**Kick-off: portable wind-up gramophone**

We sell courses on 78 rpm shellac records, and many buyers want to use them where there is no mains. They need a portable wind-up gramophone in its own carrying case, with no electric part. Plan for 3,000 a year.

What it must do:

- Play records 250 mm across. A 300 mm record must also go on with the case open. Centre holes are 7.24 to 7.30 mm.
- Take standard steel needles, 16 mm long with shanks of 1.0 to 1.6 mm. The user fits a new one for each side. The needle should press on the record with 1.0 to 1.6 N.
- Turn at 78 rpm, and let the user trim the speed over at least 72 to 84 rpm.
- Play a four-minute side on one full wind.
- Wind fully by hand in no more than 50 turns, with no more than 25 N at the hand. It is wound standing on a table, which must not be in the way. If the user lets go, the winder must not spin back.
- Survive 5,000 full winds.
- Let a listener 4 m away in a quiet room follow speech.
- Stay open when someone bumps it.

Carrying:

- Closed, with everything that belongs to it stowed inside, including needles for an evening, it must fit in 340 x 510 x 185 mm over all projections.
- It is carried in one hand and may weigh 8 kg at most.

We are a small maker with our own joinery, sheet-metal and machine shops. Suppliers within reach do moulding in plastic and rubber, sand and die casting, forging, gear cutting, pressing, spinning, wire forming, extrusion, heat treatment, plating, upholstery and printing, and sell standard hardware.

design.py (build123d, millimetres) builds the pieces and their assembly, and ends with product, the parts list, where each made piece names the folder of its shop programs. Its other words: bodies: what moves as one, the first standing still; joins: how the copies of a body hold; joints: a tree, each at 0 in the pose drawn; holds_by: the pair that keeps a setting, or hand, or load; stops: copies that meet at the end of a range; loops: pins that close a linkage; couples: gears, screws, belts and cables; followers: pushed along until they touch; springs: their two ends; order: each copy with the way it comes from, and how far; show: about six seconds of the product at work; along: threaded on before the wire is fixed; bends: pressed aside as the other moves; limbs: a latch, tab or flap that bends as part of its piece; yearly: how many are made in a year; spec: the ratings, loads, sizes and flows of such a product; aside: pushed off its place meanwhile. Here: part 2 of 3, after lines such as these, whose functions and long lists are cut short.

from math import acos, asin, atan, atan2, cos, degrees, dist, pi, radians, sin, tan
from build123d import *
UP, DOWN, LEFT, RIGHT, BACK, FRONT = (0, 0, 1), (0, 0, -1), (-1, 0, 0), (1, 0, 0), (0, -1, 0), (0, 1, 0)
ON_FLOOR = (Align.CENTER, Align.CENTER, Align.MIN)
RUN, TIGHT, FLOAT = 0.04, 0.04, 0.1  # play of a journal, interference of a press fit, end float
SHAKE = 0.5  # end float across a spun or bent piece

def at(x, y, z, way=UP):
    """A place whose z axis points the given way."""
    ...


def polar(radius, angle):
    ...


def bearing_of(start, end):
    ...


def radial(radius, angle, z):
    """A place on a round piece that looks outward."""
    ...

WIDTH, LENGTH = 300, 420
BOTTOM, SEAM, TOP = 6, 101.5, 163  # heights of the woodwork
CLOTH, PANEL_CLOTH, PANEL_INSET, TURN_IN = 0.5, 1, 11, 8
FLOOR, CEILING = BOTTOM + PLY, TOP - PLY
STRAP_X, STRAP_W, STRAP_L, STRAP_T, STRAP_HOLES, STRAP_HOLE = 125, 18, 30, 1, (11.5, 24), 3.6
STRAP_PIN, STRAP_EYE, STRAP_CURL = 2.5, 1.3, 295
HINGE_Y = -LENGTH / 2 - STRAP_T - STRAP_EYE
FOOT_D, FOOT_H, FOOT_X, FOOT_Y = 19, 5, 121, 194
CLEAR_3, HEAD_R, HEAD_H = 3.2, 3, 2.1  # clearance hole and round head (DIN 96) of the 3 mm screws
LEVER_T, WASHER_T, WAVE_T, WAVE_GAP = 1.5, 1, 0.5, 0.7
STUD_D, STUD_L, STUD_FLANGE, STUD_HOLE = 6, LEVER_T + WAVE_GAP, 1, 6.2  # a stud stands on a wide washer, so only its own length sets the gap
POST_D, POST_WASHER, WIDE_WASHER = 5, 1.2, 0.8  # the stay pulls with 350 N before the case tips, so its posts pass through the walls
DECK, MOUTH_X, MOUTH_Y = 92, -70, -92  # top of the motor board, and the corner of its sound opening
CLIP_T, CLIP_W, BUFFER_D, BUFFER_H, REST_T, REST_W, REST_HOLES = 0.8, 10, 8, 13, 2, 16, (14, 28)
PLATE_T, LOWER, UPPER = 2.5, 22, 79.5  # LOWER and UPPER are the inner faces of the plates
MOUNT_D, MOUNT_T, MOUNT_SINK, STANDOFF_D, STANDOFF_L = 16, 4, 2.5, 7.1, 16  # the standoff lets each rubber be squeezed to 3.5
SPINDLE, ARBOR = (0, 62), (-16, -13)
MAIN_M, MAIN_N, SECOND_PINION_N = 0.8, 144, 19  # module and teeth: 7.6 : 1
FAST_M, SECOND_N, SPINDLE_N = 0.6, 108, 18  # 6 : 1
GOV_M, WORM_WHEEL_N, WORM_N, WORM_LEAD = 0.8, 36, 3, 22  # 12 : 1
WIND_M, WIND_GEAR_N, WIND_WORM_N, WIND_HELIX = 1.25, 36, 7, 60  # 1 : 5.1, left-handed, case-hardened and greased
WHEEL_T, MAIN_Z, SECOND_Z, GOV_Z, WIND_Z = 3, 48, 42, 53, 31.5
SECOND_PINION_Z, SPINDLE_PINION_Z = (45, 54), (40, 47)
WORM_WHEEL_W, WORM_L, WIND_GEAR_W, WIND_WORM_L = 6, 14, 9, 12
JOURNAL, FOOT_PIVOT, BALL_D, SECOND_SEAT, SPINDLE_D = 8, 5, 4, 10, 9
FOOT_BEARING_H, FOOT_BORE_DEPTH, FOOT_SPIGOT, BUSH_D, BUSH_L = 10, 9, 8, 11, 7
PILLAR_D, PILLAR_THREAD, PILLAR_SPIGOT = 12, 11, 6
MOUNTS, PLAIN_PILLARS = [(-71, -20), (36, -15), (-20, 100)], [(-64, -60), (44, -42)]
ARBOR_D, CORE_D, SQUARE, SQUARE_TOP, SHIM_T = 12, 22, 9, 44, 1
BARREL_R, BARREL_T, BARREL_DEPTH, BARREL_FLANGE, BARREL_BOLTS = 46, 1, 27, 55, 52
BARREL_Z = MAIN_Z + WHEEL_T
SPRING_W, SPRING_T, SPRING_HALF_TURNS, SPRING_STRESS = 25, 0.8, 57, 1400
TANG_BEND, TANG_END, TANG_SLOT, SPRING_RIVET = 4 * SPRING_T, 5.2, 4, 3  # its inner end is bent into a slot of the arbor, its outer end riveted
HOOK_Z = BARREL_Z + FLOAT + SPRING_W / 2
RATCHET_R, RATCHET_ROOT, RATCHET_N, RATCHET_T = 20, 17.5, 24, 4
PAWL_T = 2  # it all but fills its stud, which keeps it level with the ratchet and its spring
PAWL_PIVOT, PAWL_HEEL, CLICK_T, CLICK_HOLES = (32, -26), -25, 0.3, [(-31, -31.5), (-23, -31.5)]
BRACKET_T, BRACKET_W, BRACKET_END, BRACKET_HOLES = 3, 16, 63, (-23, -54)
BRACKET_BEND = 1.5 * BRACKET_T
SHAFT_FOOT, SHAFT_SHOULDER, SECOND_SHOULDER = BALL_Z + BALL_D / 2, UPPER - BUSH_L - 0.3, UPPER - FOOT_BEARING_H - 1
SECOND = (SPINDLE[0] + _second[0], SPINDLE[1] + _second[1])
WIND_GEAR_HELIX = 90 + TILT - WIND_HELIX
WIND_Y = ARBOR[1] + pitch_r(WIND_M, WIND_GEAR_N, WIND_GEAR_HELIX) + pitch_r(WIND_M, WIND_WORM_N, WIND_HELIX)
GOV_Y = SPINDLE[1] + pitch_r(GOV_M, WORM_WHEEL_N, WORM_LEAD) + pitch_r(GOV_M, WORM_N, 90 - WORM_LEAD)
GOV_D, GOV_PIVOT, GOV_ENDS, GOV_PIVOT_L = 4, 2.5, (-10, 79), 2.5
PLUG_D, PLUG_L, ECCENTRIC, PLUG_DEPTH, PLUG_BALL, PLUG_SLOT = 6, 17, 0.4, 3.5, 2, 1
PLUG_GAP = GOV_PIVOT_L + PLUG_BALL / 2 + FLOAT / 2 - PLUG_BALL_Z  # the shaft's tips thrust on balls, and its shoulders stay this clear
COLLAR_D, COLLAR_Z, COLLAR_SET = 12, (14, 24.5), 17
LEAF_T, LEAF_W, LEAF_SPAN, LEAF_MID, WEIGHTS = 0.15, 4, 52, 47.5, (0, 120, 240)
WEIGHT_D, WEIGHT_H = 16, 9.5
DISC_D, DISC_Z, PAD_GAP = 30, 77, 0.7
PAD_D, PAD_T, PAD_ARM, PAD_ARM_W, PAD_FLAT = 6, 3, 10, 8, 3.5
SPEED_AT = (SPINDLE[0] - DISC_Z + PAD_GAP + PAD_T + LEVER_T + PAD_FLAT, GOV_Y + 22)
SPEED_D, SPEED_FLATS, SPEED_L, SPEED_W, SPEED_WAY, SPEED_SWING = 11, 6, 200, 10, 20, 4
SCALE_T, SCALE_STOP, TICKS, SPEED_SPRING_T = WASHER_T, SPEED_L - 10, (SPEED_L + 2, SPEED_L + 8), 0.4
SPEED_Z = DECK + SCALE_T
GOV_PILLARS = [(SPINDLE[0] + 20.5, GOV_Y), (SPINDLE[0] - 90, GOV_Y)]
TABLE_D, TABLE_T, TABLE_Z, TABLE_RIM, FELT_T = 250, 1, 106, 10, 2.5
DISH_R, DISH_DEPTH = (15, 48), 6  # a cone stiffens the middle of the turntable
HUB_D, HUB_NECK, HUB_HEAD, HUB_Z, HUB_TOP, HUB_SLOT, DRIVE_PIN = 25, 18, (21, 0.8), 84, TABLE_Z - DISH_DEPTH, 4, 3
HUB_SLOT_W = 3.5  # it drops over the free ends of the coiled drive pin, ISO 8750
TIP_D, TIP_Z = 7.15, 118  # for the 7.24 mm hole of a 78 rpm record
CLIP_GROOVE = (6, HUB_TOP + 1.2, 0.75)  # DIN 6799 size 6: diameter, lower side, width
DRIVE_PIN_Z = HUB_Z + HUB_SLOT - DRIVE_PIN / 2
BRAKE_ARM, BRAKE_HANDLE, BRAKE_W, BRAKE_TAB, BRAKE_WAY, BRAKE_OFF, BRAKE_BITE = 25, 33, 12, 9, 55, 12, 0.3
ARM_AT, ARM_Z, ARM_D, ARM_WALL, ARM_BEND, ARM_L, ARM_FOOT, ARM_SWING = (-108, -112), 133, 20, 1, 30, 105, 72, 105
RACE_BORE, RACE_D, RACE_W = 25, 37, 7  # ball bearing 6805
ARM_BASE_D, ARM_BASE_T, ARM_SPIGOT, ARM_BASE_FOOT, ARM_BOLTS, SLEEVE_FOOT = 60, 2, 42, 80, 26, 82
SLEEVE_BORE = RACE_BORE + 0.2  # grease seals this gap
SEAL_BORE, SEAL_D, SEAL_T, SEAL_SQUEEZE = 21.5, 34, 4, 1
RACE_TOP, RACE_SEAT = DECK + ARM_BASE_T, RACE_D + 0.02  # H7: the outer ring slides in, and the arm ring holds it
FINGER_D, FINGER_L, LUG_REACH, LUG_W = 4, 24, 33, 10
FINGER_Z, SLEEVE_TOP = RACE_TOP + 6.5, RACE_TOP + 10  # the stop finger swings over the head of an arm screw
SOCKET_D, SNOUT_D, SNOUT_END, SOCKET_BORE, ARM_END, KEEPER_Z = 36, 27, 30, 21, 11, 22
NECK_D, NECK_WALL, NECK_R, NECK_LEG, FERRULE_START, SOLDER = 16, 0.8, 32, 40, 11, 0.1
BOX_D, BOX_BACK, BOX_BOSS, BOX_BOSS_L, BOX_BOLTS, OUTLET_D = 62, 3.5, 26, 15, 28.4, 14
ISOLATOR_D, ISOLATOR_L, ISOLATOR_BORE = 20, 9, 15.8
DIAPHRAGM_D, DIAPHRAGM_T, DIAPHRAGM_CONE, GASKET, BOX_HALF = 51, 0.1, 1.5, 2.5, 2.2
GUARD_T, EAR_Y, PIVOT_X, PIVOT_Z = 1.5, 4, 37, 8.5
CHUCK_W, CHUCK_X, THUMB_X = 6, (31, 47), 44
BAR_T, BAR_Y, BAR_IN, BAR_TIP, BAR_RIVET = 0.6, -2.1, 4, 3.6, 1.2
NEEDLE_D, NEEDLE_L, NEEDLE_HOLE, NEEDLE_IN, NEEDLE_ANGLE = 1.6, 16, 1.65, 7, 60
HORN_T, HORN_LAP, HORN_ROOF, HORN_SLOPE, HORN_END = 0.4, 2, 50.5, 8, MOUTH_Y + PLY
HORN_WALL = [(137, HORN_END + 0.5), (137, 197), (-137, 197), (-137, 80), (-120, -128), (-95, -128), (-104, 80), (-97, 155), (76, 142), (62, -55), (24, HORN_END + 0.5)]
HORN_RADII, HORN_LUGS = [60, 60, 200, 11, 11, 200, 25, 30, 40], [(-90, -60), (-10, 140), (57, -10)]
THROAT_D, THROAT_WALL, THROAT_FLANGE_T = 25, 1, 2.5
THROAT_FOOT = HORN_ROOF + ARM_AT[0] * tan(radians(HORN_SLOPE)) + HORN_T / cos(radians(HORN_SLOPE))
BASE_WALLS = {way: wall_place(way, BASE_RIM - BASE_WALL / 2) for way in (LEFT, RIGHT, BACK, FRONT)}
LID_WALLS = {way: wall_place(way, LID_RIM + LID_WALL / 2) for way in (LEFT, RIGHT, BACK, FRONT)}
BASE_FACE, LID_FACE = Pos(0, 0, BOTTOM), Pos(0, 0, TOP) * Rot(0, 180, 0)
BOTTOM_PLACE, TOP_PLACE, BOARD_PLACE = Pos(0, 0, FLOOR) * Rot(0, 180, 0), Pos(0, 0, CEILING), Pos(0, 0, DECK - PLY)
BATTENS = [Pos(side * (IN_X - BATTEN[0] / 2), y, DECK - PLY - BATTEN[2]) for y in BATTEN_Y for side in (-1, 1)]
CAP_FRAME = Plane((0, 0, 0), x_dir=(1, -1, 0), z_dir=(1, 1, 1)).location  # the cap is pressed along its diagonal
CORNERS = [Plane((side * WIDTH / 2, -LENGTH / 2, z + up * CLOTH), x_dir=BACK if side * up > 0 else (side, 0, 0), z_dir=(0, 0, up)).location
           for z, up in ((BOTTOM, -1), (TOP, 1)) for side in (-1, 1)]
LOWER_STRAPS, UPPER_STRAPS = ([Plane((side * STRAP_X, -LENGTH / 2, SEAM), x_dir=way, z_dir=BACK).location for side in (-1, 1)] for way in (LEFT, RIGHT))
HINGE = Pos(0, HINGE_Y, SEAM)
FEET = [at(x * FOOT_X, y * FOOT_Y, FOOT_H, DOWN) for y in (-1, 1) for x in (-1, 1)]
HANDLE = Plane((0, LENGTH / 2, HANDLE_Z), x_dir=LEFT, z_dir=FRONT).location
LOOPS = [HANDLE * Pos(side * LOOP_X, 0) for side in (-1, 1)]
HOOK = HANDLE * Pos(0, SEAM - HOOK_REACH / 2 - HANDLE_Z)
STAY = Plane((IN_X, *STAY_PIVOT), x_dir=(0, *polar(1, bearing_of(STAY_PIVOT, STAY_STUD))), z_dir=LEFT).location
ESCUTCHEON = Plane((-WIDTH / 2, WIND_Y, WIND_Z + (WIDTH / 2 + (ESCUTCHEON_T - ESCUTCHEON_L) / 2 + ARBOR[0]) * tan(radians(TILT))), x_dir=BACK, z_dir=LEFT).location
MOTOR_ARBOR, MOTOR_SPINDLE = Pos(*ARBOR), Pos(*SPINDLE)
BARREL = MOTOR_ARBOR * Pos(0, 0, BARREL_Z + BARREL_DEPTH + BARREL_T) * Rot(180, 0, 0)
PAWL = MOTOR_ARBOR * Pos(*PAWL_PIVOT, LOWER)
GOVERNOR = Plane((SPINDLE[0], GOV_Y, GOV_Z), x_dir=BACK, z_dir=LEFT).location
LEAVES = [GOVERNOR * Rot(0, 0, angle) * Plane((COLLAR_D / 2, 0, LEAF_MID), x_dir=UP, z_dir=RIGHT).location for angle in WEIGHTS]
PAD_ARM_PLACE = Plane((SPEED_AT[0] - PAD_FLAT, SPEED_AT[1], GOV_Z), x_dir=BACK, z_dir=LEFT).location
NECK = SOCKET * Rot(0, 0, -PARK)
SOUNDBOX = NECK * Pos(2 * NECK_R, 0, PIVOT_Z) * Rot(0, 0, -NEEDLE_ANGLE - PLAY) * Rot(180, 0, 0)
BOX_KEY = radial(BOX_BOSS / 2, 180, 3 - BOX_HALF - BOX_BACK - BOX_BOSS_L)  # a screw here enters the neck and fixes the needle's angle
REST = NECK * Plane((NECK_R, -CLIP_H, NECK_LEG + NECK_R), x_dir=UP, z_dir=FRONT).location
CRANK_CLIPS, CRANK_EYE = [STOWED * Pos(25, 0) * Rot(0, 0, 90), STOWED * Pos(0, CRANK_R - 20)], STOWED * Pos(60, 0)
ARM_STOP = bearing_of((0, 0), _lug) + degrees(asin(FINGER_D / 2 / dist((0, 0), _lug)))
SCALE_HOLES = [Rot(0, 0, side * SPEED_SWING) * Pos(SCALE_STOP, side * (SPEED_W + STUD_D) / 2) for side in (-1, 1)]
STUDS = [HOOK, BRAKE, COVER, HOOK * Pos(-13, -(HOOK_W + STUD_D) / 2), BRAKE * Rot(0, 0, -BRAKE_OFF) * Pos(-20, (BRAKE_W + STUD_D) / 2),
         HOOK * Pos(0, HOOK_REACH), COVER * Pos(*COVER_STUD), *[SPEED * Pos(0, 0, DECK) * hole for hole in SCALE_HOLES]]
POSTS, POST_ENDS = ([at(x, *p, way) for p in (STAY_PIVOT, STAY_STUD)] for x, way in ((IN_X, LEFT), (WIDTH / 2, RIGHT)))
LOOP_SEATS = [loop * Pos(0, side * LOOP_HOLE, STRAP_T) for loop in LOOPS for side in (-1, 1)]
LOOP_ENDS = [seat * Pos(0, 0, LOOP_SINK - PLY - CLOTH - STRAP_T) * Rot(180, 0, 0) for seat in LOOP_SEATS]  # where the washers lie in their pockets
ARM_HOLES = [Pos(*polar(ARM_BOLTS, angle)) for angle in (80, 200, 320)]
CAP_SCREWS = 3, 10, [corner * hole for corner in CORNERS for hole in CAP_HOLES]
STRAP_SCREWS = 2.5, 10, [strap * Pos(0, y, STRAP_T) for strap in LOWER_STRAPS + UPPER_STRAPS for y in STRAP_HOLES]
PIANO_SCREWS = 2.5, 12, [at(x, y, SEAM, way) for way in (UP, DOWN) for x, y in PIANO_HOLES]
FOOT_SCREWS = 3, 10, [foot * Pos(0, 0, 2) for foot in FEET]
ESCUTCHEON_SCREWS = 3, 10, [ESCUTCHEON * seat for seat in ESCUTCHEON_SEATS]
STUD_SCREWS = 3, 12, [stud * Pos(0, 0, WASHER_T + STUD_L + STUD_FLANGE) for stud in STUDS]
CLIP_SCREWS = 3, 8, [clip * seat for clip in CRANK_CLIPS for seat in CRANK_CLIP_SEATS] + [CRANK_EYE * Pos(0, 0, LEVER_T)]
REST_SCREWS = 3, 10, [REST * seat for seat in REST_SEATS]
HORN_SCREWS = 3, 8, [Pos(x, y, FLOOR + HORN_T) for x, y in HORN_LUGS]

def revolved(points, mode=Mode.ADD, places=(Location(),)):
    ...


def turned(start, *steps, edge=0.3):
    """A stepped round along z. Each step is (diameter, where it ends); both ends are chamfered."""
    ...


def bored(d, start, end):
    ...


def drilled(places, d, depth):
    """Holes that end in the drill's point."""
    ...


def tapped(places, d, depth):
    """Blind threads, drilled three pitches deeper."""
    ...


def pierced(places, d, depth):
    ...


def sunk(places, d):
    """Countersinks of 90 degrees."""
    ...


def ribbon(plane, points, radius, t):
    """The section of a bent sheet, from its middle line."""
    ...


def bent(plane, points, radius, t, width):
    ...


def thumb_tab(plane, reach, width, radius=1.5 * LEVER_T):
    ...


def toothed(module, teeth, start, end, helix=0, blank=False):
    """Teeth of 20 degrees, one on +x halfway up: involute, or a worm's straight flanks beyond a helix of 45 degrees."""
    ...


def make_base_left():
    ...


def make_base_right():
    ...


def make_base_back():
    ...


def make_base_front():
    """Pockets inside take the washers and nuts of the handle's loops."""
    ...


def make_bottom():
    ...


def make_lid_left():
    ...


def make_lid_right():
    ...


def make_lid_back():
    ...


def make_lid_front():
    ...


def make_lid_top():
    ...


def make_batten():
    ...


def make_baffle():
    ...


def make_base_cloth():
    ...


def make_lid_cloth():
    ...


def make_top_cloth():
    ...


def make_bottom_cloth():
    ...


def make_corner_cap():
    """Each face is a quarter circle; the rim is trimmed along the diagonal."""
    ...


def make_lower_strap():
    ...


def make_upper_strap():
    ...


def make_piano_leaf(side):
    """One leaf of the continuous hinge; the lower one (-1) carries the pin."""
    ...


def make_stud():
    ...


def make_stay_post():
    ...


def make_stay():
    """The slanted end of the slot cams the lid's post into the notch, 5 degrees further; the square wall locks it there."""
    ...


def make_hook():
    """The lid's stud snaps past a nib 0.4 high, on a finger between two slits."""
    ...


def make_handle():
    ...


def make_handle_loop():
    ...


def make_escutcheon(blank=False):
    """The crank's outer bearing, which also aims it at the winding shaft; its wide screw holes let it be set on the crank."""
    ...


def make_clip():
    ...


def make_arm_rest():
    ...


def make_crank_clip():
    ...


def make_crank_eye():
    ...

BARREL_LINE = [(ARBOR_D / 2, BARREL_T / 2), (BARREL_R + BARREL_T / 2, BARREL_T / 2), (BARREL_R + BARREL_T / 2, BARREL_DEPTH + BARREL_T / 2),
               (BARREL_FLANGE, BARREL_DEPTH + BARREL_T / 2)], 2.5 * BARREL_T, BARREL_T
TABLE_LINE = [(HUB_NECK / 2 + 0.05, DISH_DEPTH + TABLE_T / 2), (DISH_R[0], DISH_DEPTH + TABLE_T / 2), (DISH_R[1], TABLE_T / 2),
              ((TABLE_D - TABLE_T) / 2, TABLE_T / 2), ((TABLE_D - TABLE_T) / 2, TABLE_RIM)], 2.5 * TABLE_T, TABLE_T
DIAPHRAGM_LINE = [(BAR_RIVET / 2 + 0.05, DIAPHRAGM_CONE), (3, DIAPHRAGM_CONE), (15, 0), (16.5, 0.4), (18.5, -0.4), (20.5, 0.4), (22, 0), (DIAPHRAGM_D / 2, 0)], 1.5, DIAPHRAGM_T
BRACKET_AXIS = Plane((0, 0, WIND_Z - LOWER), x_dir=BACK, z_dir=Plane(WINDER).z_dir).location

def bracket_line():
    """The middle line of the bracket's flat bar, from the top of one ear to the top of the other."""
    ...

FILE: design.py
def make_winding_bracket():
    with BuildPart() as bracket:
        bent(Plane.XZ, bracket_line(), BRACKET_BEND, BRACKET_T, BRACKET_W)
        pierced([BRACKET_AXIS * Pos(0, 0, BRACKET_END)], JOURNAL, BRACKET_END)
        pierced([Pos(x, 0, BRACKET_T) for x in BRACKET_HOLES], 4, BRACKET_T)
    return bracket.part


WIND_GEAR_Z = WIND_Z - WIND_GEAR_W / 2, WIND_Z + WIND_GEAR_W / 2

def make_winding_gear(blank=False):
    with BuildPart() as gear:
        turned(WIND_Z, (20, SQUARE_TOP - FLOAT))
        toothed(WIND_M, WIND_GEAR_N, *WIND_GEAR_Z, -WIND_GEAR_HELIX, blank)
        Box(SQUARE, SQUARE, 2 * UPPER, mode=Mode.SUBTRACT)
    return gear.part


def make_ratchet():
    step = 360 / RATCHET_N
    with BuildPart() as ratchet:
        with BuildSketch():
            Polygon(*[polar(r, k * step - 90) for k in range(RATCHET_N) for r in (RATCHET_R, RATCHET_ROOT)], align=None)
            Rectangle(SQUARE + 0.2, SQUARE + 0.2, mode=Mode.SUBTRACT)
        extrude(amount=RATCHET_T)
    return ratchet.part


def make_pawl():
    line = [(0.6, -RATCHET_ROOT - 0.25), (0.6, -22.5), (3, PAWL_HEEL), (9, -24.5), (29, -30), (29, -22), (6, -20.2)]  # about the arbor
    with BuildPart() as pawl:
        with BuildSketch():
            Polygon(*[(x - PAWL_PIVOT[0], y - PAWL_PIVOT[1]) for x, y in line], align=None)
            Circle(6)
            Circle(STUD_HOLE / 2, mode=Mode.SUBTRACT)
        extrude(amount=PAWL_T)
    return pawl.part


def make_pawl_spring():
    """A blade on a foot, about the arbor; it is drawn 0.3 into the pawl's heel, and its wide holes let that be set."""
    y, top, foot = PAWL_HEEL + 0.3 - CLICK_T / 2, 4.5, sum(x for x, _ in CLICK_HOLES) / 2
    with BuildPart() as spring:
        bent(Plane.YZ.offset(foot), [(y - 11, CLICK_T / 2), (y, CLICK_T / 2), (y, top)], 4.5 * CLICK_T, CLICK_T, 16)
        with Locations((foot, y, top)):
            Box(5 - foot, CLICK_T, 3, align=(Align.MIN, Align.CENTER, Align.MAX))
        pierced([Pos(*hole, CLICK_T) for hole in CLICK_HOLES], CLEAR_3, CLICK_T)
    return spring.part


# ---- Frame and train
def motor_plate():
    """What the two plates share."""
    with BuildPart() as plate:
        with BuildSketch():
            Polygon(PLAIN_PILLARS[0], PLAIN_PILLARS[1], GOV_PILLARS[0], MOUNTS[2], SPEED_AT, GOV_PILLARS[1], align=None)
            offset(amount=9)
            with Locations((-48, 68)):
                Circle(25, mode=Mode.SUBTRACT)
        extrude(amount=PLATE_T)
        pierced([Pos(*p, PLATE_T) for p in PLAIN_PILLARS + GOV_PILLARS], PILLAR_SPIGOT, PLATE_T)
        pierced([Pos(*SECOND, PLATE_T)], FOOT_SPIGOT, PLATE_T)
        pierced([Pos(*p, PLATE_T) for p in (ARBOR, SPEED_AT)], JOURNAL, PLATE_T)
    return plate.part


def make_top_plate():
    with BuildPart() as plate:
        add(motor_plate())
        pierced([Pos(*SPINDLE, PLATE_T)], BUSH_D, PLATE_T)
        pierced([Pos(*p, PLATE_T) for p in MOUNTS], STANDOFF_D, PLATE_T)
    return plate.part


PAWL_THREADS = [((ARBOR[0] + x, ARBOR[1] + y), d) for (x, y), d in zip([PAWL_PIVOT, *CLICK_HOLES], (3, 2.5, 2.5))]


def make_bottom_plate():
    with BuildPart() as plate:
        add(motor_plate())
        with BuildSketch():
            with Locations((ARBOR[0] + 5, WIND_Y)):
                RectangleRounded(30, 16, 4)  # the winding worm dips in here
        extrude(amount=PLATE_T, mode=Mode.SUBTRACT)
        pierced([Pos(*SPINDLE, PLATE_T)], FOOT_SPIGOT, PLATE_T)
        for p, d in PAWL_THREADS:
            pierced([Pos(*p, PLATE_T)], d, PLATE_T)
        pierced([Pos(ARBOR[0] + x, WIND_Y, PLATE_T) for x in BRACKET_HOLES], 4.2, PLATE_T)
    return plate.part


def make_pillar():
    """Its spigots dowel the two plates in line; the lower one is pressed in, so it cannot turn."""
    height, spigot = UPPER - LOWER, PLATE_T - 0.2
    with BuildPart() as pillar:
        turned(-spigot, (PILLAR_SPIGOT + TIGHT, 0), (PILLAR_D, height), (PILLAR_SPIGOT - RUN / 2, height + spigot), edge=0.2)
        tapped([at(0, 0, -spigot, DOWN), Pos(0, 0, height + spigot)], 4, PILLAR_THREAD)
    return pillar.part


PLUG_Z = GOV_Z - ECCENTRIC - LOWER


def make_governor_pillar():
    """The two are pressed into the bottom plate with one ground rod through both cross holes."""
    with BuildPart() as pillar:
        add(make_pillar())
        pierced([radial(PILLAR_D / 2, 0, PLUG_Z)], PLUG_D, PILLAR_D)
        pierced([radial(PILLAR_D / 2, 90, PLUG_Z)], 3, PILLAR_D / 2)
    return pillar.part


def make_mount():
    with BuildPart() as mount:
        Cylinder(MOUNT_D / 2, MOUNT_T, align=ON_FLOOR)
        Hole(STANDOFF_D / 2)
    return mount.part


def make_bush():
    """It bears in its thick body under the plate; the bore is relieved where the press fit closes it."""
    with BuildPart() as bush:
        turned(-BUSH_L, (15, 0), (BUSH_D + TIGHT, PLATE_T))
        bored(JOURNAL, -BUSH_L, PLATE_T)
        bored(JOURNAL + 0.2, -1.5, PLATE_T)
    return bush.part


def make_foot_bearing():
    with BuildPart() as foot:
        turned(-PLATE_T, (FOOT_SPIGOT + TIGHT, 0), (12, FOOT_BEARING_H))
        drilled([Pos(0, 0, FOOT_BEARING_H)], FOOT_PIVOT, FOOT_BORE_DEPTH)
    return foot.part


def make_arbor(blank=False):
    core_top = BARREL_Z + BARREL_DEPTH
    with BuildPart() as arbor:
        turned(LOWER - PLATE_T, (JOURNAL - RUN, LOWER), (ARBOR_D - RUN, BARREL_Z + SHAKE), (CORE_D, core_top),
               (ARBOR_D - RUN, UPPER - 2 * FLOAT), (JOURNAL - RUN, UPPER + PLATE_T))
        if blank:
            return arbor.part
        with BuildSketch(Plane.XY.offset(LOWER)):
            Circle(ARBOR_D)
            Rectangle(SQUARE - FLOAT, SQUARE - FLOAT, mode=Mode.SUBTRACT)
        extrude(amount=SQUARE_TOP - LOWER, mode=Mode.SUBTRACT)
        with BuildSketch(Plane.XY.offset(BARREL_Z)):
            r, far = CORE_D / 2, -TANG_BEND - TANG_SLOT
            Polygon((TANG_END, far), (r, far), (r, 0), (r - TANG_BEND, -TANG_BEND), (TANG_END, -TANG_BEND), align=None)
        extrude(amount=BARREL_DEPTH, mode=Mode.SUBTRACT)
    return arbor.part


BARREL_HOLES = [polar(BARREL_BOLTS, 45 + 90 * k) for k in range(4)]


def make_barrel():
    with BuildPart() as barrel:
        revolve(ribbon(Plane.XZ, *BARREL_LINE), Axis.Z)
        pierced([Pos(*p, BARREL_DEPTH + BARREL_T) for p in BARREL_HOLES], 2.7, BARREL_T)
        pierced([radial(BARREL_R + BARREL_T, -90, BARREL.position.Z - HOOK_Z)], SPRING_RIVET + 0.1, 2 * BARREL_T)
    return barrel.part


def make_main_wheel(blank=False):
    with BuildPart() as wheel:
        toothed(MAIN_M, MAIN_N, 0, WHEEL_T, blank=blank)
        bored(ARBOR_D, 0, WHEEL_T)
        pierced([Rot(0, 0, -MAIN_PHASE) * Pos(*p, WHEEL_T) for p in BARREL_HOLES], 2.5, WHEEL_T)
    return wheel.part

def spring_radii():
    """Where the spiral's half turns meet; the last turn leaves room for the rivet's head."""
    inner, outer, loose = (CORE_D + SPRING_T) / 2, BARREL_R - SPRING_T / 2, SPRING_HALF_TURNS - 4
    return [inner, inner] + [inner + 1.2 + (outer - inner - 3.6) * k / loose for k in range(loose + 1)] + [outer, outer]


SPRING_EYE, TANG_R, TANG_X = radial(BARREL_R, 90, SPRING_W / 2), TANG_BEND + SPRING_T / 2, CORE_D / 2 - TANG_BEND


def make_mainspring():
    """The spiral, from the arbor to the barrel's wall, as half turns with a short straight between them"""
    radii = spring_radii()
    with BuildPart() as spring:
        with BuildSketch():
            with BuildLine():
                Line((TANG_END + FLOAT, -TANG_R), (TANG_X, -TANG_R))
                CenterArc((TANG_X, 0), TANG_R, -90, 90)
                for k, (a, b) in enumerate(zip(radii, radii[1:])):
                    side, y = (-1) ** k, -SPRING_T * (k % 2)
                    CenterArc((side * (a - b) / 2, y), (a + b) / 2, 90 - side * 90, 180)
                    if k:
                        Line((side * a, 0), (side * a, -SPRING_T))
            trace(line_width=SPRING_T)
        extrude(amount=SPRING_W)
        pierced([SPRING_EYE], SPRING_RIVET + 0.1, 2 * SPRING_T)
    return spring.part

def mesh_phase(driver, phase, teeth, driven, driven_teeth):
    """How far the driven wheel is turned so that its teeth mesh."""
    way = bearing_of(driver, driven)
    return way + 180 + (180 + (way - phase) * teeth) / driven_teeth


MAIN_PHASE = 0
PINION_PHASE = mesh_phase(ARBOR, MAIN_PHASE, MAIN_N, SECOND, SECOND_PINION_N)
SECOND_PHASE = mesh_phase(SPINDLE, 0, SPINDLE_N, SECOND, SECOND_N)
FOOT_END, FOOT_BLEND = LOWER + FOOT_BEARING_H + 1, 0.8


def make_second_pinion(blank=False):
    with BuildPart() as pinion:
        turned(SHAFT_FOOT, (FOOT_PIVOT - RUN, FOOT_END), (SPINDLE_D, SECOND_Z - 1), (SECOND_SEAT + TIGHT, SECOND_PINION_Z[1]),
               (SECOND_SEAT, SECOND_SHOULDER), (FOOT_PIVOT - RUN, SECOND_SHOULDER + 7))
        chamfer([pinion.edges().filter_by_position(Axis.Z, z, z).sort_by(SortBy.LENGTH)[0] for z in (FOOT_END, SECOND_SHOULDER)], FOOT_BLEND)
        toothed(MAIN_M, SECOND_PINION_N, *SECOND_PINION_Z, blank=blank)
    return pinion.part


def make_second_wheel(blank=False):
    with BuildPart() as wheel:
        toothed(FAST_M, SECOND_N, 0, WHEEL_T, blank=blank)
        bored(SECOND_SEAT, 0, WHEEL_T)
    return wheel.part


def make_spindle(blank=False):
    groove, groove_z, groove_w = CLIP_GROOVE
    with BuildPart() as spindle:
        turned(SHAFT_FOOT, (FOOT_PIVOT - RUN, FOOT_END), (SPINDLE_D - RUN / 2, SHAFT_SHOULDER), (JOURNAL - RUN, HUB_TOP),
               (TIP_D, groove_z), (groove, groove_z + groove_w), (TIP_D, TIP_Z), edge=0)
        chamfer(spindle.edges().sort_by(Axis.Z)[0], 0.3)
        fillet(spindle.edges().sort_by(Axis.Z)[-1], 1)
        toothed(FAST_M, SPINDLE_N, *SPINDLE_PINION_Z, blank=blank)
        pierced([radial(JOURNAL, 90, DRIVE_PIN_Z)], DRIVE_PIN, 2 * JOURNAL)
    return spindle.part


WORM_WHEEL_HUB, WORM_WHEEL_SET = 17, GOV_Z + 7


def make_worm_wheel(blank=False):
    with BuildPart() as wheel:
        turned(GOV_Z, (WORM_WHEEL_HUB, WORM_WHEEL_SET + 4))
        toothed(GOV_M, WORM_WHEEL_N, GOV_Z - WORM_WHEEL_W / 2, GOV_Z + WORM_WHEEL_W / 2, WORM_LEAD, blank)
        bored(SPINDLE_D, 0, UPPER)
        pierced([radial(WORM_WHEEL_HUB / 2, 0, WORM_WHEEL_SET)], 3, WORM_WHEEL_HUB / 2)
    return wheel.part


# ---- Governor
def make_governor_shaft(blank=False):
    with BuildPart() as shaft:
        turned(GOV_ENDS[0] - GOV_PIVOT_L, (GOV_PIVOT - RUN, GOV_ENDS[0]), (GOV_D - RUN, GOV_ENDS[1]), (GOV_PIVOT - RUN, GOV_ENDS[1] + GOV_PIVOT_L), edge=0.2)
        toothed(GOV_M, WORM_N, -WORM_L / 2, WORM_L / 2, 90 - WORM_LEAD, blank)
    return shaft.part


def make_governor_bearing(blank=False):
    """Turned by its slot, it sets the worm's mesh; slid along, the end float."""
    with BuildPart() as plug:
        turned(0, (PLUG_D - RUN / 2, PLUG_L))
        if not blank:
            drilled([at(ECCENTRIC, 0, 0, DOWN)], GOV_PIVOT, PLUG_DEPTH)
            with Locations((0, 0, PLUG_L)):
                Box(PLUG_D, PLUG_SLOT, 2 * PLUG_SLOT, mode=Mode.SUBTRACT)
    return plug.part


def leaf_holes(z):
    return [radial(COLLAR_D / 2, angle, z) for angle in WEIGHTS]


def make_governor_collar():
    with BuildPart() as collar:
        turned(COLLAR_Z[0], (COLLAR_D, COLLAR_Z[1]))
        bored(GOV_D, *COLLAR_Z)
        pierced(leaf_holes(LEAF_MID - LEAF_SPAN / 2), 2, COLLAR_D / 2 - 1)
        pierced([radial(COLLAR_D / 2, 60, COLLAR_SET)], 3, COLLAR_D / 2 - 1)
    return collar.part


def make_governor_sleeve():
    start, end = DISC_Z - 22, GOV_ENDS[1] + 0.4
    with BuildPart() as sleeve:
        turned(start, (7, DISC_Z - 7), (COLLAR_D, DISC_Z), (DISC_D, end))
        bored(GOV_D, start, end)
        pierced(leaf_holes(LEAF_MID + LEAF_SPAN / 2), 2, COLLAR_D / 2 - 1)
    return sleeve.part


def make_governor_leaf():
    with BuildPart() as leaf:
        with BuildSketch():
            Rectangle(LEAF_SPAN, LEAF_W)
            with GridLocations(LEAF_SPAN / 2, 1, 3, 1):
                Circle(2.7)
                Circle(1.1, mode=Mode.SUBTRACT)
        extrude(amount=LEAF_T)
    return leaf.part


def make_weight():
    with BuildPart() as weight:
        Cylinder(WEIGHT_D / 2, WEIGHT_H, align=ON_FLOOR)
        fillet(weight.edges().sort_by(Axis.Z)[-1], WEIGHT_D / 2 - 1)
        tapped([at(0, 0, 0, DOWN)], 2, 5)
    return weight.part


SPEED_TOP = SPEED_Z + LEVER_T - FLOAT


def make_speed_shaft(blank=False):
    with BuildPart() as shaft:
        turned(LOWER - PLATE_T, (JOURNAL - RUN, LOWER), (SPEED_D, UPPER - 2 * FLOAT), (JOURNAL - RUN, SPEED_TOP))
        if blank:
            return shaft.part
        with Locations(*[Rot(0, 0, SPEED_WAY) * Pos(0, side * SPEED_FLATS, SPEED_Z) for side in (-1, 1)]):
            Box(SPEED_D, SPEED_FLATS, LEVER_T, align=ON_FLOOR, mode=Mode.SUBTRACT)
        with Locations((-PAD_FLAT - SPEED_D / 2, 0, GOV_Z)):
            Box(SPEED_D, SPEED_D, PAD_ARM_W + 0.2, mode=Mode.SUBTRACT)
        pierced([radial(PAD_FLAT, 180, GOV_Z)], 3, SPEED_D)
        tapped([Pos(0, 0, SPEED_TOP)], 3, 7)
    return shaft.part


def make_pad_arm():
    with BuildPart() as arm:
        with BuildSketch():
            SlotCenterPoint((PAD_ARM / 2 - 1, 0), (PAD_ARM - 0.5, 0), PAD_ARM_W)
            Circle(CLEAR_3 / 2, mode=Mode.SUBTRACT)
        extrude(amount=LEVER_T)
    return arm.part


def make_pad():
    with BuildPart() as pad:
        Cylinder(PAD_D / 2, PAD_T, align=ON_FLOOR)
    return pad.part


def make_speed_lever():
    with BuildPart() as lever:
        with BuildSketch() as eye:
            Circle(JOURNAL / 2 + 0.1)
            Rectangle(2 * JOURNAL, SPEED_FLATS + 0.2, mode=Mode.INTERSECT)
        with BuildSketch() as plan:
            Circle(8)
            Rectangle(SPEED_L - 5, SPEED_W, align=(Align.MIN, Align.CENTER))
            add(eye.sketch, mode=Mode.SUBTRACT)
        extrude(plan.sketch, amount=LEVER_T)
        thumb_tab(Plane.XZ, SPEED_L, SPEED_W)
    return lever.part


TICK_ANGLES = range(-SPEED_SWING, SPEED_SWING + 1)


def make_speed_scale(blank=False):
    with BuildPart() as scale_plate:
        with BuildSketch():
            with Locations((SCALE_STOP + 6, 0)):
                RectangleRounded(28, 54, 5)
        extrude(amount=SCALE_T)
        pierced([hole * Pos(0, 0, SCALE_T) for hole in SCALE_HOLES], CLEAR_3, SCALE_T)
        if not blank:
            with Locations(*[Rot(0, 0, angle) * Pos(sum(TICKS) / 2, 0, SCALE_T) for angle in TICK_ANGLES]):
                Box(TICKS[1] - TICKS[0], 0.2, 0.6, mode=Mode.SUBTRACT)
    return scale_plate.part


def make_speed_spring():
    """A bridge under the heads of the two stop studs; drawn 0.4 into the lever, it presses that on the scale with 12 N."""
    x, y, _ = SCALE_HOLES[1].position
    high, low = STUD_L - SPEED_SPRING_T / 2, LEVER_T - 0.4 + SPEED_SPRING_T / 2
    half = [(y - 10, low), (y - 6, high), (y + 6, high)]
    with BuildPart() as spring:
        bent(Plane.YZ.offset(x), [(-u, z) for u, z in half[::-1]] + half, 10 * SPEED_SPRING_T, SPEED_SPRING_T, 12)
        pierced([hole * Pos(0, 0, STUD_L) for hole in SCALE_HOLES], STUD_HOLE + 0.3, STUD_L)
    return spring.part


# ---- Turntable and brake
def make_turntable():
    with BuildPart() as table:
        revolve(ribbon(Plane.XZ, *TABLE_LINE), Axis.Z)
    return table.part


def make_hub(blank=False):
    head, high = HUB_HEAD
    top = (HUB_NECK, HUB_TOP + high * (head**2 - JOURNAL**2) / (HUB_NECK**2 - JOURNAL**2)) if blank else (head, HUB_TOP + high)
    with BuildPart() as hub:
        turned(HUB_Z, (HUB_D, HUB_TOP - TABLE_T), *([] if blank else [(HUB_NECK, HUB_TOP)]), top, edge=0)
        bored(JOURNAL, HUB_Z, TIP_Z)
        with Locations((0, 0, HUB_Z)):
            Box(HUB_SLOT_W, 2 * HUB_D, HUB_SLOT, align=ON_FLOOR, mode=Mode.SUBTRACT)
    return hub.part


def make_felt():
    with BuildPart() as felt:
        Cylinder(TABLE_D / 2 - 3, FELT_T, align=ON_FLOOR)
        Hole(DISH_R[1] + 2)
    return felt.part


def make_brake_lever():
    """A bell crank: its handle lies in the corner of the board, clear of a 300 mm record."""
    with BuildPart() as lever:
        with BuildSketch():
            Rectangle(BRAKE_ARM + BRAKE_W / 2, BRAKE_W, align=(Align.MAX, Align.CENTER))
            Rectangle(BRAKE_W, BRAKE_HANDLE + BRAKE_W / 2, align=(Align.CENTER, Align.MIN))
            Circle(9)
            Circle(STUD_HOLE / 2, mode=Mode.SUBTRACT)
        extrude(amount=LEVER_T)
        thumb_tab(Plane.XZ.offset(-BRAKE_HANDLE), BRAKE_TAB, BRAKE_W)
        thumb_tab(Plane.YZ.rotated((0, 0, 180)).offset(BRAKE_ARM), BRAKE_TAB, BRAKE_W)
    return lever.part


# ---- Tone arm
def make_arm_base():
    seat = RACE_TOP - RACE_W
    with BuildPart() as base:
        turned(ARM_BASE_FOOT, (SEAL_D, seat - 3), (ARM_SPIGOT, DECK), (ARM_BASE_D, RACE_TOP))
        bored(SEAL_BORE, ARM_BASE_FOOT, RACE_TOP)
        bored(SLEEVE_BORE, SLEEVE_FOOT - 0.5, RACE_TOP)
        bored(32, seat - 0.5, RACE_TOP)
        bored(RACE_SEAT, seat, RACE_TOP)
        pierced([hole * Pos(0, 0, RACE_TOP) for hole in ARM_HOLES], CLEAR_3, ARM_BASE_T)
    return base.part


def make_arm_ring():
    """It holds the bearing's outer ring down, and its two lugs stop the arm."""
    with BuildPart() as ring:
        with BuildSketch():
            Circle(ARM_BASE_D / 2)
            Circle(RACE_D / 2 - 1.5, mode=Mode.SUBTRACT)
            with Locations(*ARM_HOLES):
                Circle(CLEAR_3 / 2, mode=Mode.SUBTRACT)
        extrude(amount=LEVER_T)
        for angle in (-ARM_STOP, ARM_SWING + ARM_STOP):
            thumb_tab(Plane.XZ.rotated((0, 0, angle)), LUG_REACH, LUG_W)
    return ring.part


def make_throat_seal():
    with BuildPart() as seal:
        Cylinder(SEAL_D / 2, SEAL_T, align=ON_FLOOR)
        Hole(SEAL_BORE / 2)
    return seal.part


FINGER, FINGER_IN = radial(18, 0, FINGER_Z), 6


def make_arm_sleeve():
    with BuildPart() as sleeve:
        turned(SLEEVE_FOOT, (RACE_BORE + 0.01, RACE_TOP), (28, RACE_TOP + LEVER_T + 0.5), (36, SLEEVE_TOP))
        bored(ARM_D + SOLDER, SLEEVE_FOOT, SLEEVE_TOP)
        drilled([FINGER], FINGER_D, FINGER_IN + 0.5)
    return sleeve.part


def tube(d, wall, start):
    """Sweeps a tube along the line just drawn, from its start at that height."""
    with BuildSketch(Plane.XY.offset(start), mode=Mode.PRIVATE) as section:
        Circle(d / 2)
        Circle(d / 2 - wall, mode=Mode.SUBTRACT)
    sweep(section.sketch)


def make_tone_arm():
    with BuildPart() as arm:
        with BuildLine(Plane.XZ):
            FilletPolyline((0, ARM_FOOT), (0, ARM_Z), (ARM_L - ARM_END, ARM_Z), radius=ARM_BEND)
        tube(ARM_D, ARM_WALL, ARM_FOOT)
    return arm.part


def make_socket():
    with BuildPart() as socket:
        Sphere(SOCKET_D / 2)
        turned(0, (SNOUT_D, SNOUT_END))
        bored(SOCKET_BORE, -ARM_END, SNOUT_END)
        pierced([radial(SOCKET_D / 2, 180, 0)], ARM_D - 2 * ARM_WALL, SOCKET_D / 2)
        pierced([radial(SOCKET_D / 2, 180, 0)], ARM_D + SOLDER, SOCKET_D / 2 - ARM_END)
        pierced([radial(SNOUT_D / 2, 90, KEEPER_Z)], 3, SNOUT_D / 2)
    return socket.part


KEEPER_GROOVE = SOCKET_BORE - 3, KEEPER_Z - 1.6, 3.2  # diameter, near side, width


def make_ferrule():
    groove, start, width = KEEPER_GROOVE
    with BuildPart() as ferrule:
        turned(FERRULE_START, (SOCKET_BORE - RUN, start), (groove, start + width), (SOCKET_BORE - RUN, SNOUT_END + FLOAT), (SNOUT_D, SNOUT_END + 3))
        bored(NECK_D + SOLDER, FERRULE_START, SNOUT_END + 3)
    return ferrule.part


NECK_END = PIVOT_Z + BOX_HALF + BOX_BACK + 0.5
NECK_KEY = NECK.inverse() * SOUNDBOX * BOX_KEY * Pos(0, 0, (NECK_D - BOX_BOSS) / 2)


def make_neck():
    with BuildPart() as neck:
        with BuildLine(Plane.XZ):
            Line((0, FERRULE_START), (0, NECK_LEG))
            CenterArc((NECK_R, NECK_LEG), NECK_R, 180, -180)
            Line((2 * NECK_R, NECK_LEG), (2 * NECK_R, NECK_END))
        tube(NECK_D, NECK_WALL, FERRULE_START)
        pierced([NECK_KEY], 2.7, 3)
    return neck.part


# ---- Soundbox, about the middle of its diaphragm; the needle points along x
BOX_HOLES = [polar(BOX_BOLTS, 45 + 90 * k) for k in range(4)]


def make_soundbox_body(blank=False):
    back, draft = -BOX_HALF - BOX_BACK, tan(radians(1.5))
    recess, end = DIAPHRAGM_D / 2 + 0.2, back - BOX_BOSS_L
    with BuildPart() as body:
        with BuildSketch(Plane.XZ) as section:
            Polygon((OUTLET_D / 2, back), (ISOLATOR_D / 2 - ISOLATOR_L * draft, back), (ISOLATOR_D / 2 + (BOX_BOSS_L - ISOLATOR_L) * draft, end), (BOX_BOSS / 2, end),
                    (BOX_BOSS / 2 + BOX_BOSS_L * draft, back), (BOX_D / 2 + (back - BOX_HALF) * draft, back), (BOX_D / 2, BOX_HALF),
                    (recess + 2 * BOX_HALF * draft, BOX_HALF), (recess, -BOX_HALF), (OUTLET_D / 2 + 2 * BOX_BACK * draft, -BOX_HALF), align=None)
            fillet([v for v in section.vertices() if v.X > BOX_BOSS / 2 and abs(v.Y - back) < 0.1], 1)
            fillet([v for v in section.vertices() if abs(v.X - recess) < 0.01 or abs(v.Y - back) < 0.1 and OUTLET_D / 2 + 1 < v.X < ISOLATOR_D / 2], 0.4)
        revolve(axis=Axis.Z)
        if not blank:
            pierced([Pos(*p, BOX_HALF) for p in BOX_HOLES], 2, 2 * BOX_HALF + BOX_BACK)
            pierced([BOX_KEY], 2.5, BOX_BOSS / 4)
    return body.part


def make_isolator():
    with BuildPart() as isolator:
        Cylinder(ISOLATOR_D / 2, ISOLATOR_L, align=ON_FLOOR)
        Hole(ISOLATOR_BORE / 2)
    return isolator.part


def make_diaphragm():
    """A stiff cone in a corrugated surround."""
    with BuildPart() as diaphragm:
        revolve(ribbon(Plane.XZ, *DIAPHRAGM_LINE), Axis.Z)
    return diaphragm.part


def make_guard():
    ear, top = EAR_Y + GUARD_T / 2, PIVOT_Z - BOX_HALF + 4
    with BuildPart() as guard:
        with BuildSketch():
            Circle(BOX_D / 2)
            Rectangle(PIVOT_X, 2 * (EAR_Y - GUARD_T), align=(Align.MIN, Align.CENTER))
            Circle(5, mode=Mode.SUBTRACT)
            with PolarLocations(15, 6, 30):
                Circle(6, mode=Mode.SUBTRACT)
            with Locations(*BOX_HOLES):
                Circle(1.1, mode=Mode.SUBTRACT)
        extrude(amount=GUARD_T)
        bent(Plane.YZ.offset(PIVOT_X), [(-ear, top), (-ear, GUARD_T / 2), (ear, GUARD_T / 2), (ear, top)], 1.5 * GUARD_T, GUARD_T, 8)
        pierced([at(PIVOT_X, 2 * EAR_Y, PIVOT_Z - BOX_HALF, FRONT)], 3, 4 * EAR_Y)
    return guard.part


PIVOT_SEATS = [at(PIVOT_X, side * CHUCK_W / 2, 0, (0, side, 0)) for side in (-1, 1)]


def make_needle_chuck():
    with BuildPart() as chuck:
        with Locations((sum(CHUCK_X) / 2, 0, 0)):
            Box(CHUCK_X[1] - CHUCK_X[0], CHUCK_W, CHUCK_W)
        with Locations((CHUCK_X[0] + BAR_IN, BAR_Y + BAR_T / 2, 0)):
            Box(BAR_IN, CHUCK_W, CHUCK_W, align=(Align.MAX, Align.MAX, Align.CENTER), mode=Mode.SUBTRACT)
        drilled([at(CHUCK_X[1], 0, 0, RIGHT)], NEEDLE_HOLE, NEEDLE_IN)
        pierced([Pos(THUMB_X, 0, CHUCK_W / 2)], 2, CHUCK_W)
        drilled(PIVOT_SEATS, 1, 0.9)
        sunk(PIVOT_SEATS, 1.6)
    return chuck.part

BAR_FOOT = DIAPHRAGM_CONE + DIAPHRAGM_T / 2


def make_stylus_bar():
    """A deep, tapered blade, soldered into the chuck's step; its bent foot is riveted to the diaphragm."""
    root, low, top, half, knee = CHUCK_X[0] + BAR_IN, PIVOT_Z - CHUCK_W / 2, PIVOT_Z + CHUCK_W / 2, BAR_TIP / 2, BAR_FOOT + 2
    with BuildPart() as bar:
        with BuildSketch(Plane.XZ.offset(-BAR_Y)):
            Polygon((-half, knee), (half, knee), (half, low - 1), (CHUCK_X[0], low), (root, low), (root, top), (CHUCK_X[0] - 6, top), (-half, low + 1.5), align=None)
        extrude(amount=BAR_T / 2, both=True)
        bent(Plane.YZ, [(BAR_Y, knee), (BAR_Y, BAR_FOOT + BAR_T / 2), (half, BAR_FOOT + BAR_T / 2)], 1.5 * BAR_T, BAR_T, BAR_TIP)
        pierced([Pos(0, 0, BAR_FOOT + BAR_T)], BAR_RIVET + 0.1, BAR_T)
    return bar.part


# ---- Horn
ROOF = Pos(0, 0, HORN_ROOF) * Rot(0, -HORN_SLOPE, 0)

def horn_plan(slope=0):
    wall = [(x / cos(radians(slope)), y) for x, y in HORN_WALL]
    with BuildSketch(mode=Mode.PRIVATE) as plan:
        with BuildLine():
            FilletPolyline(*wall, radius=HORN_RADII)
            Line(wall[-1], wall[0])
        make_face()
        offset(amount=HORN_LAP, kind=Kind.INTERSECTION)
        with Locations((WIDTH / 2, HORN_END)):
            Rectangle(WIDTH / 2, 10, align=Align.MAX, mode=Mode.SUBTRACT)
    return plan.sketch


def make_horn_floor():
    with BuildPart() as floor:
        with BuildSketch():
            add(horn_plan())
            with Locations(*HORN_LUGS):
                Circle(9)
                Circle(CLEAR_3 / 2, mode=Mode.SUBTRACT)
        extrude(amount=HORN_T)
    return floor.part


def make_horn_wall():
    with BuildPart() as wall:
        extrude(ribbon(Plane.XY.offset(FLOOR + HORN_T), HORN_WALL, HORN_RADII, HORN_T), amount=DECK, dir=UP)
        split(bisect_by=Plane(ROOF), keep=Keep.BOTTOM)
    return wall.part


def make_horn_roof():
    with BuildPart() as roof:
        extrude(horn_plan(HORN_SLOPE), amount=HORN_T, dir=UP)
        pierced([Pos(ARM_AT[0] / cos(radians(HORN_SLOPE)), ARM_AT[1], HORN_T)], THROAT_D - 2 * THROAT_WALL, HORN_T)
    return roof.part


THROAT_L = ARM_BASE_FOOT - SEAL_T + SEAL_SQUEEZE - THROAT_FLANGE_T - THROAT_FOOT


def make_throat():
    with BuildPart() as throat:
        with Locations((0, 0, -THROAT_D)):
            Cylinder(THROAT_D / 2, THROAT_L + THROAT_D, align=ON_FLOOR)
        Hole(THROAT_D / 2 - THROAT_WALL)
        split(bisect_by=Plane(Rot(0, -HORN_SLOPE, 0)))
    return throat.part


def make_throat_flange():
    return make_ring(THROAT_D - 2 * THROAT_WALL, SEAL_D + 2, THROAT_FLANGE_T)


# ---- Bought parts
def slotted(top, depth, width=0.7):
    with Locations((0, 0, top)):
        Box(10, width, 2 * depth, rotation=(0, 0, 55), mode=Mode.SUBTRACT)


def make_wood_screw(d, length, _places):
    """Slotted: the 2.5 mm screws are countersunk, the 3 mm ones have a round head."""
    point = [(0, -length), (0.1, -length), (d / 2, 1.2 * d - length)]
    with BuildPart() as screw:
        if d == 3:
            revolved(point + [(d / 2, 0), (HEAD_R, 0), (HEAD_R, HEAD_H), (0, HEAD_H)])
            fillet(screw.edges().sort_by(Axis.Z)[-1], 1.8)
            slotted(HEAD_H, 0.9)
        else:
            revolved(point + [(d / 2, -d / 2), (d, 0), (0, 0)])
            slotted(0, 0.6, 0.6)
    return screw.part


def make_screw(d, length):
    head, high = {2: (4, 1.6), 2.5: (5, 2.1), 3: (5.6, 2.4), 4: (8, 3.1)}[d]
    with BuildPart() as screw:
        turned(-length, (d, 0), (head, high), edge=0)
        fillet(screw.edges().sort_by(Axis.Z)[-1], high / 2)
    return screw.part


def make_pin(d, length):
    with BuildPart() as pin:
        turned(0, (d, length), edge=d / 10)
    return pin.part


def make_set_screw(d, length):
    with BuildPart() as screw:
        turned(-length, (d, 0))
    return screw.part


def make_ring(bore, outside, t):
    with BuildPart() as ring:
        Cylinder(outside / 2, t, align=ON_FLOOR)
        Hole(bore / 2)
    return ring.part


def make_spring_pin(length):
    return Pos(0, 0, -length / 2) * make_ring(0.6 * DRIVE_PIN, DRIVE_PIN + TIGHT, length)


def make_nut(d, across, t):
    with BuildPart() as nut:
        with BuildSketch():
            RegularPolygon(across / 2, 6, major_radius=False)
            Circle(d / 2, mode=Mode.SUBTRACT)
        extrude(amount=t)
    return nut.part


def make_rivet(d, grip):
    r, high = 0.875 * d, 0.6 * d
    return make_round((0, high), (0.6 * d, 0.4 * d), (r, 0), (d / 2, 0), (d / 2, -grip), (r, -grip), (0.6 * d, -grip - 0.4 * d), (0, -grip - high))


def make_e_clip():
    with BuildPart() as clip:
        add(make_ring(CLIP_GROOVE[0], 12, 0.7))
        Box(12, 5.2, 2, align=(Align.MIN, Align.CENTER, Align.CENTER), mode=Mode.SUBTRACT)
    return clip.part


def make_round(*points):
    with BuildPart() as part:
        revolved(points)
    return part.part


if __name__ == "__main__":
    LEVER = Pos(0, 0, WASHER_T)
    sprung = STUDS[:3]
    pillars = PLAIN_PILLARS + GOV_PILLARS
    plugs = [Plane((SPINDLE[0] - end - side * PLUG_GAP, GOV_Y, GOV_Z - ECCENTRIC), x_dir=UP, z_dir=(-side, 0, 0)).location for end, side in zip(GOV_ENDS, (-1, 1))]
    pillar_screws = [at(*p, z, way) for z, way in ((LOWER - PLATE_T, DOWN), (UPPER + PLATE_T, UP)) for p in pillars]
    leaf_screws = [leaf * Pos(side * LEAF_SPAN / 2, 0, LEAF_T) for leaf in LEAVES for side in (-1, 1)]
    weight_screws = [leaf * Rot(180, 0, 0) for leaf in LEAVES]
    worm_wheel = MOTOR_SPINDLE * Rot(0, 0, 90 + 180 / WORM_WHEEL_N)
    set_screws = [*[Pos(*p, LOWER) * radial((PLUG_D - RUN / 2) / 2 + 4, 90, PLUG_Z) for p in GOV_PILLARS], GOVERNOR * radial((GOV_D - RUN) / 2 + 4, 60, COLLAR_SET),
                  worm_wheel * radial((SPINDLE_D - RUN / 2) / 2 + 4, 0, WORM_WHEEL_SET)]
    pivots = [SOUNDBOX * Pos(0, 0, PIVOT_Z) * seat for seat in PIVOT_SEATS]
    pad_screw, guard_screws = PAD_ARM_PLACE * Pos(0, 0, LEVER_T), [SOUNDBOX * Pos(*p, BOX_HALF + GUARD_T) for p in BOX_HOLES]
    table = MOTOR_SPINDLE * Pos(0, 0, TABLE_Z)
    pad, wide_washer = make_pad(), make_ring(3.2, 9, WIDE_WASHER)

    def copies(piece, places):
        return [place * piece for place in places]

    def wood_screws(group):
        return copies(make_wood_screw(*group), group[2])

    assembly = Compound(children=[
        BOTTOM_PLACE * make_bottom(),  # Bottom-1
        BASE_WALLS[LEFT] * make_base_left(),  # Base left-1
        BASE_WALLS[RIGHT] * make_base_right(),  # Base right-1
        BASE_WALLS[BACK] * make_base_back(),  # Base back-1
        BASE_WALLS[FRONT] * make_base_front(),  # Base front-1
        TOP_PLACE * make_lid_top(),  # Lid top-1
        LID_WALLS[LEFT] * make_lid_left(),  # Lid left-1
        LID_WALLS[RIGHT] * make_lid_right(),  # Lid right-1
        LID_WALLS[BACK] * make_lid_back(),  # Lid back-1
        LID_WALLS[FRONT] * make_lid_front(),  # Lid front-1
        BASE_FACE * make_base_cloth(),  # Base cloth-1
        LID_FACE * make_lid_cloth(),  # Lid cloth-1
        Pos(0, 0, BOTTOM - PANEL_CLOTH) * make_bottom_cloth(),  # Bottom cloth-1
        Pos(0, 0, TOP) * make_top_cloth(),  # Top cloth-1
        *copies(make_corner_cap(), [corner * CAP_FRAME for corner in CORNERS]),  # Corner cap
        *wood_screws(CAP_SCREWS),  # Cap screw
        *copies(make_lower_strap(), LOWER_STRAPS),  # Lower strap
        *copies(make_upper_strap(), UPPER_STRAPS),  # Upper strap
        *copies(make_pin(STRAP_PIN, STRAP_W), [at(side * (STRAP_X - STRAP_W / 2), HINGE_Y, SEAM, (side, 0, 0)) for side in (-1, 1)]),  # Strap pin
        *wood_screws(STRAP_SCREWS),  # Strap screw
        HINGE * make_piano_leaf(-1),  # Piano hinge base leaf-1
        HINGE * make_piano_leaf(1),  # Piano hinge lid leaf-1
        *wood_screws(PIANO_SCREWS),  # Piano screw
        *copies(make_round((1.6, 0), (FOOT_D / 2, 0), (FOOT_D / 2 - 0.5, FOOT_H), (3.2, FOOT_H), (3.2, 2), (1.6, 2)), FEET),  # Foot
        *wood_screws(FOOT_SCREWS),  # Foot screw
        HANDLE * make_handle(),  # Handle-1
        *copies(make_handle_loop(), LOOPS),  # Handle loop
        *copies(make_screw(3, 10), LOOP_SEATS),  # Loop screw
        *copies(wide_washer, LOOP_ENDS),  # Loop washer
        *copies(make_nut(3, 5.5, 2.4), [end * Pos(0, 0, WIDE_WASHER) for end in LOOP_ENDS]),  # Loop nut
        ESCUTCHEON * make_escutcheon(),  # Escutcheon-1
        *wood_screws(ESCUTCHEON_SCREWS),  # Escutcheon screw
        HOOK * LEVER * make_hook(),  # Hook-1
        STAY * Pos(0, 0, POST_WASHER) * make_stay(),  # Stay-1
        *copies(make_stay_post(), POSTS),  # Stay post
        *copies(make_ring(5.3, 15, POST_WASHER), POSTS),  # Post washer
        *copies(wide_washer, POST_ENDS),  # Outer washer
        *copies(make_screw(3, 8), [end * Pos(0, 0, WIDE_WASHER) for end in POST_ENDS]),  # Post screw
        *copies(make_stud(), [place * LEVER for place in STUDS + [PAWL]]),  # Stud
        *wood_screws(STUD_SCREWS),  # Stud screw
        *copies(make_ring(3.2, 12, WASHER_T), STUDS[:7] + [PAWL]),  # Stud washer
        *copies(make_ring(6.4, 12, WAVE_T), [place * Pos(0, 0, WASHER_T + LEVER_T) for place in sprung]),  # Wave washer
        REST * make_arm_rest(),  # Arm rest-1
        *wood_screws(REST_SCREWS),  # Rest screw
        REST * make_clip(),  # Clip-1
        REST * Pos(0, 0, CLIP_T) * make_round((0, -6), (1.5, -6), (1.5, 0), (BUFFER_D / 2, 0), (BUFFER_D / 2, BUFFER_H), (0, BUFFER_H)),  # Buffer-1
        REST * at(0, 0, -REST_T, DOWN) * make_nut(3, 5.5, 2.4),  # Buffer nut-1
        *copies(make_crank_clip(), CRANK_CLIPS),  # Crank clip
        CRANK_EYE * make_crank_eye(),  # Crank eye-1
        *wood_screws(CLIP_SCREWS),  # Clip screw
        Pos(0, 0, FLOOR) * make_horn_floor(),  # Horn floor-1
        Pos(0, 0, 0) * make_horn_wall(),  # Horn wall-1
        ROOF * make_horn_roof(),  # Horn roof-1
        Pos(*ARM_AT, THROAT_FOOT) * make_throat(),  # Throat-1
        Pos(*ARM_AT, THROAT_FOOT + THROAT_L) * make_throat_flange(),  # Throat flange-1
        *wood_screws(HORN_SCREWS),  # Horn screw
        Pos(0, HORN_END, 0) * Rot(90, 0, 0) * make_baffle(),  # Baffle-1
        *copies(make_batten(), BATTENS),  # Batten
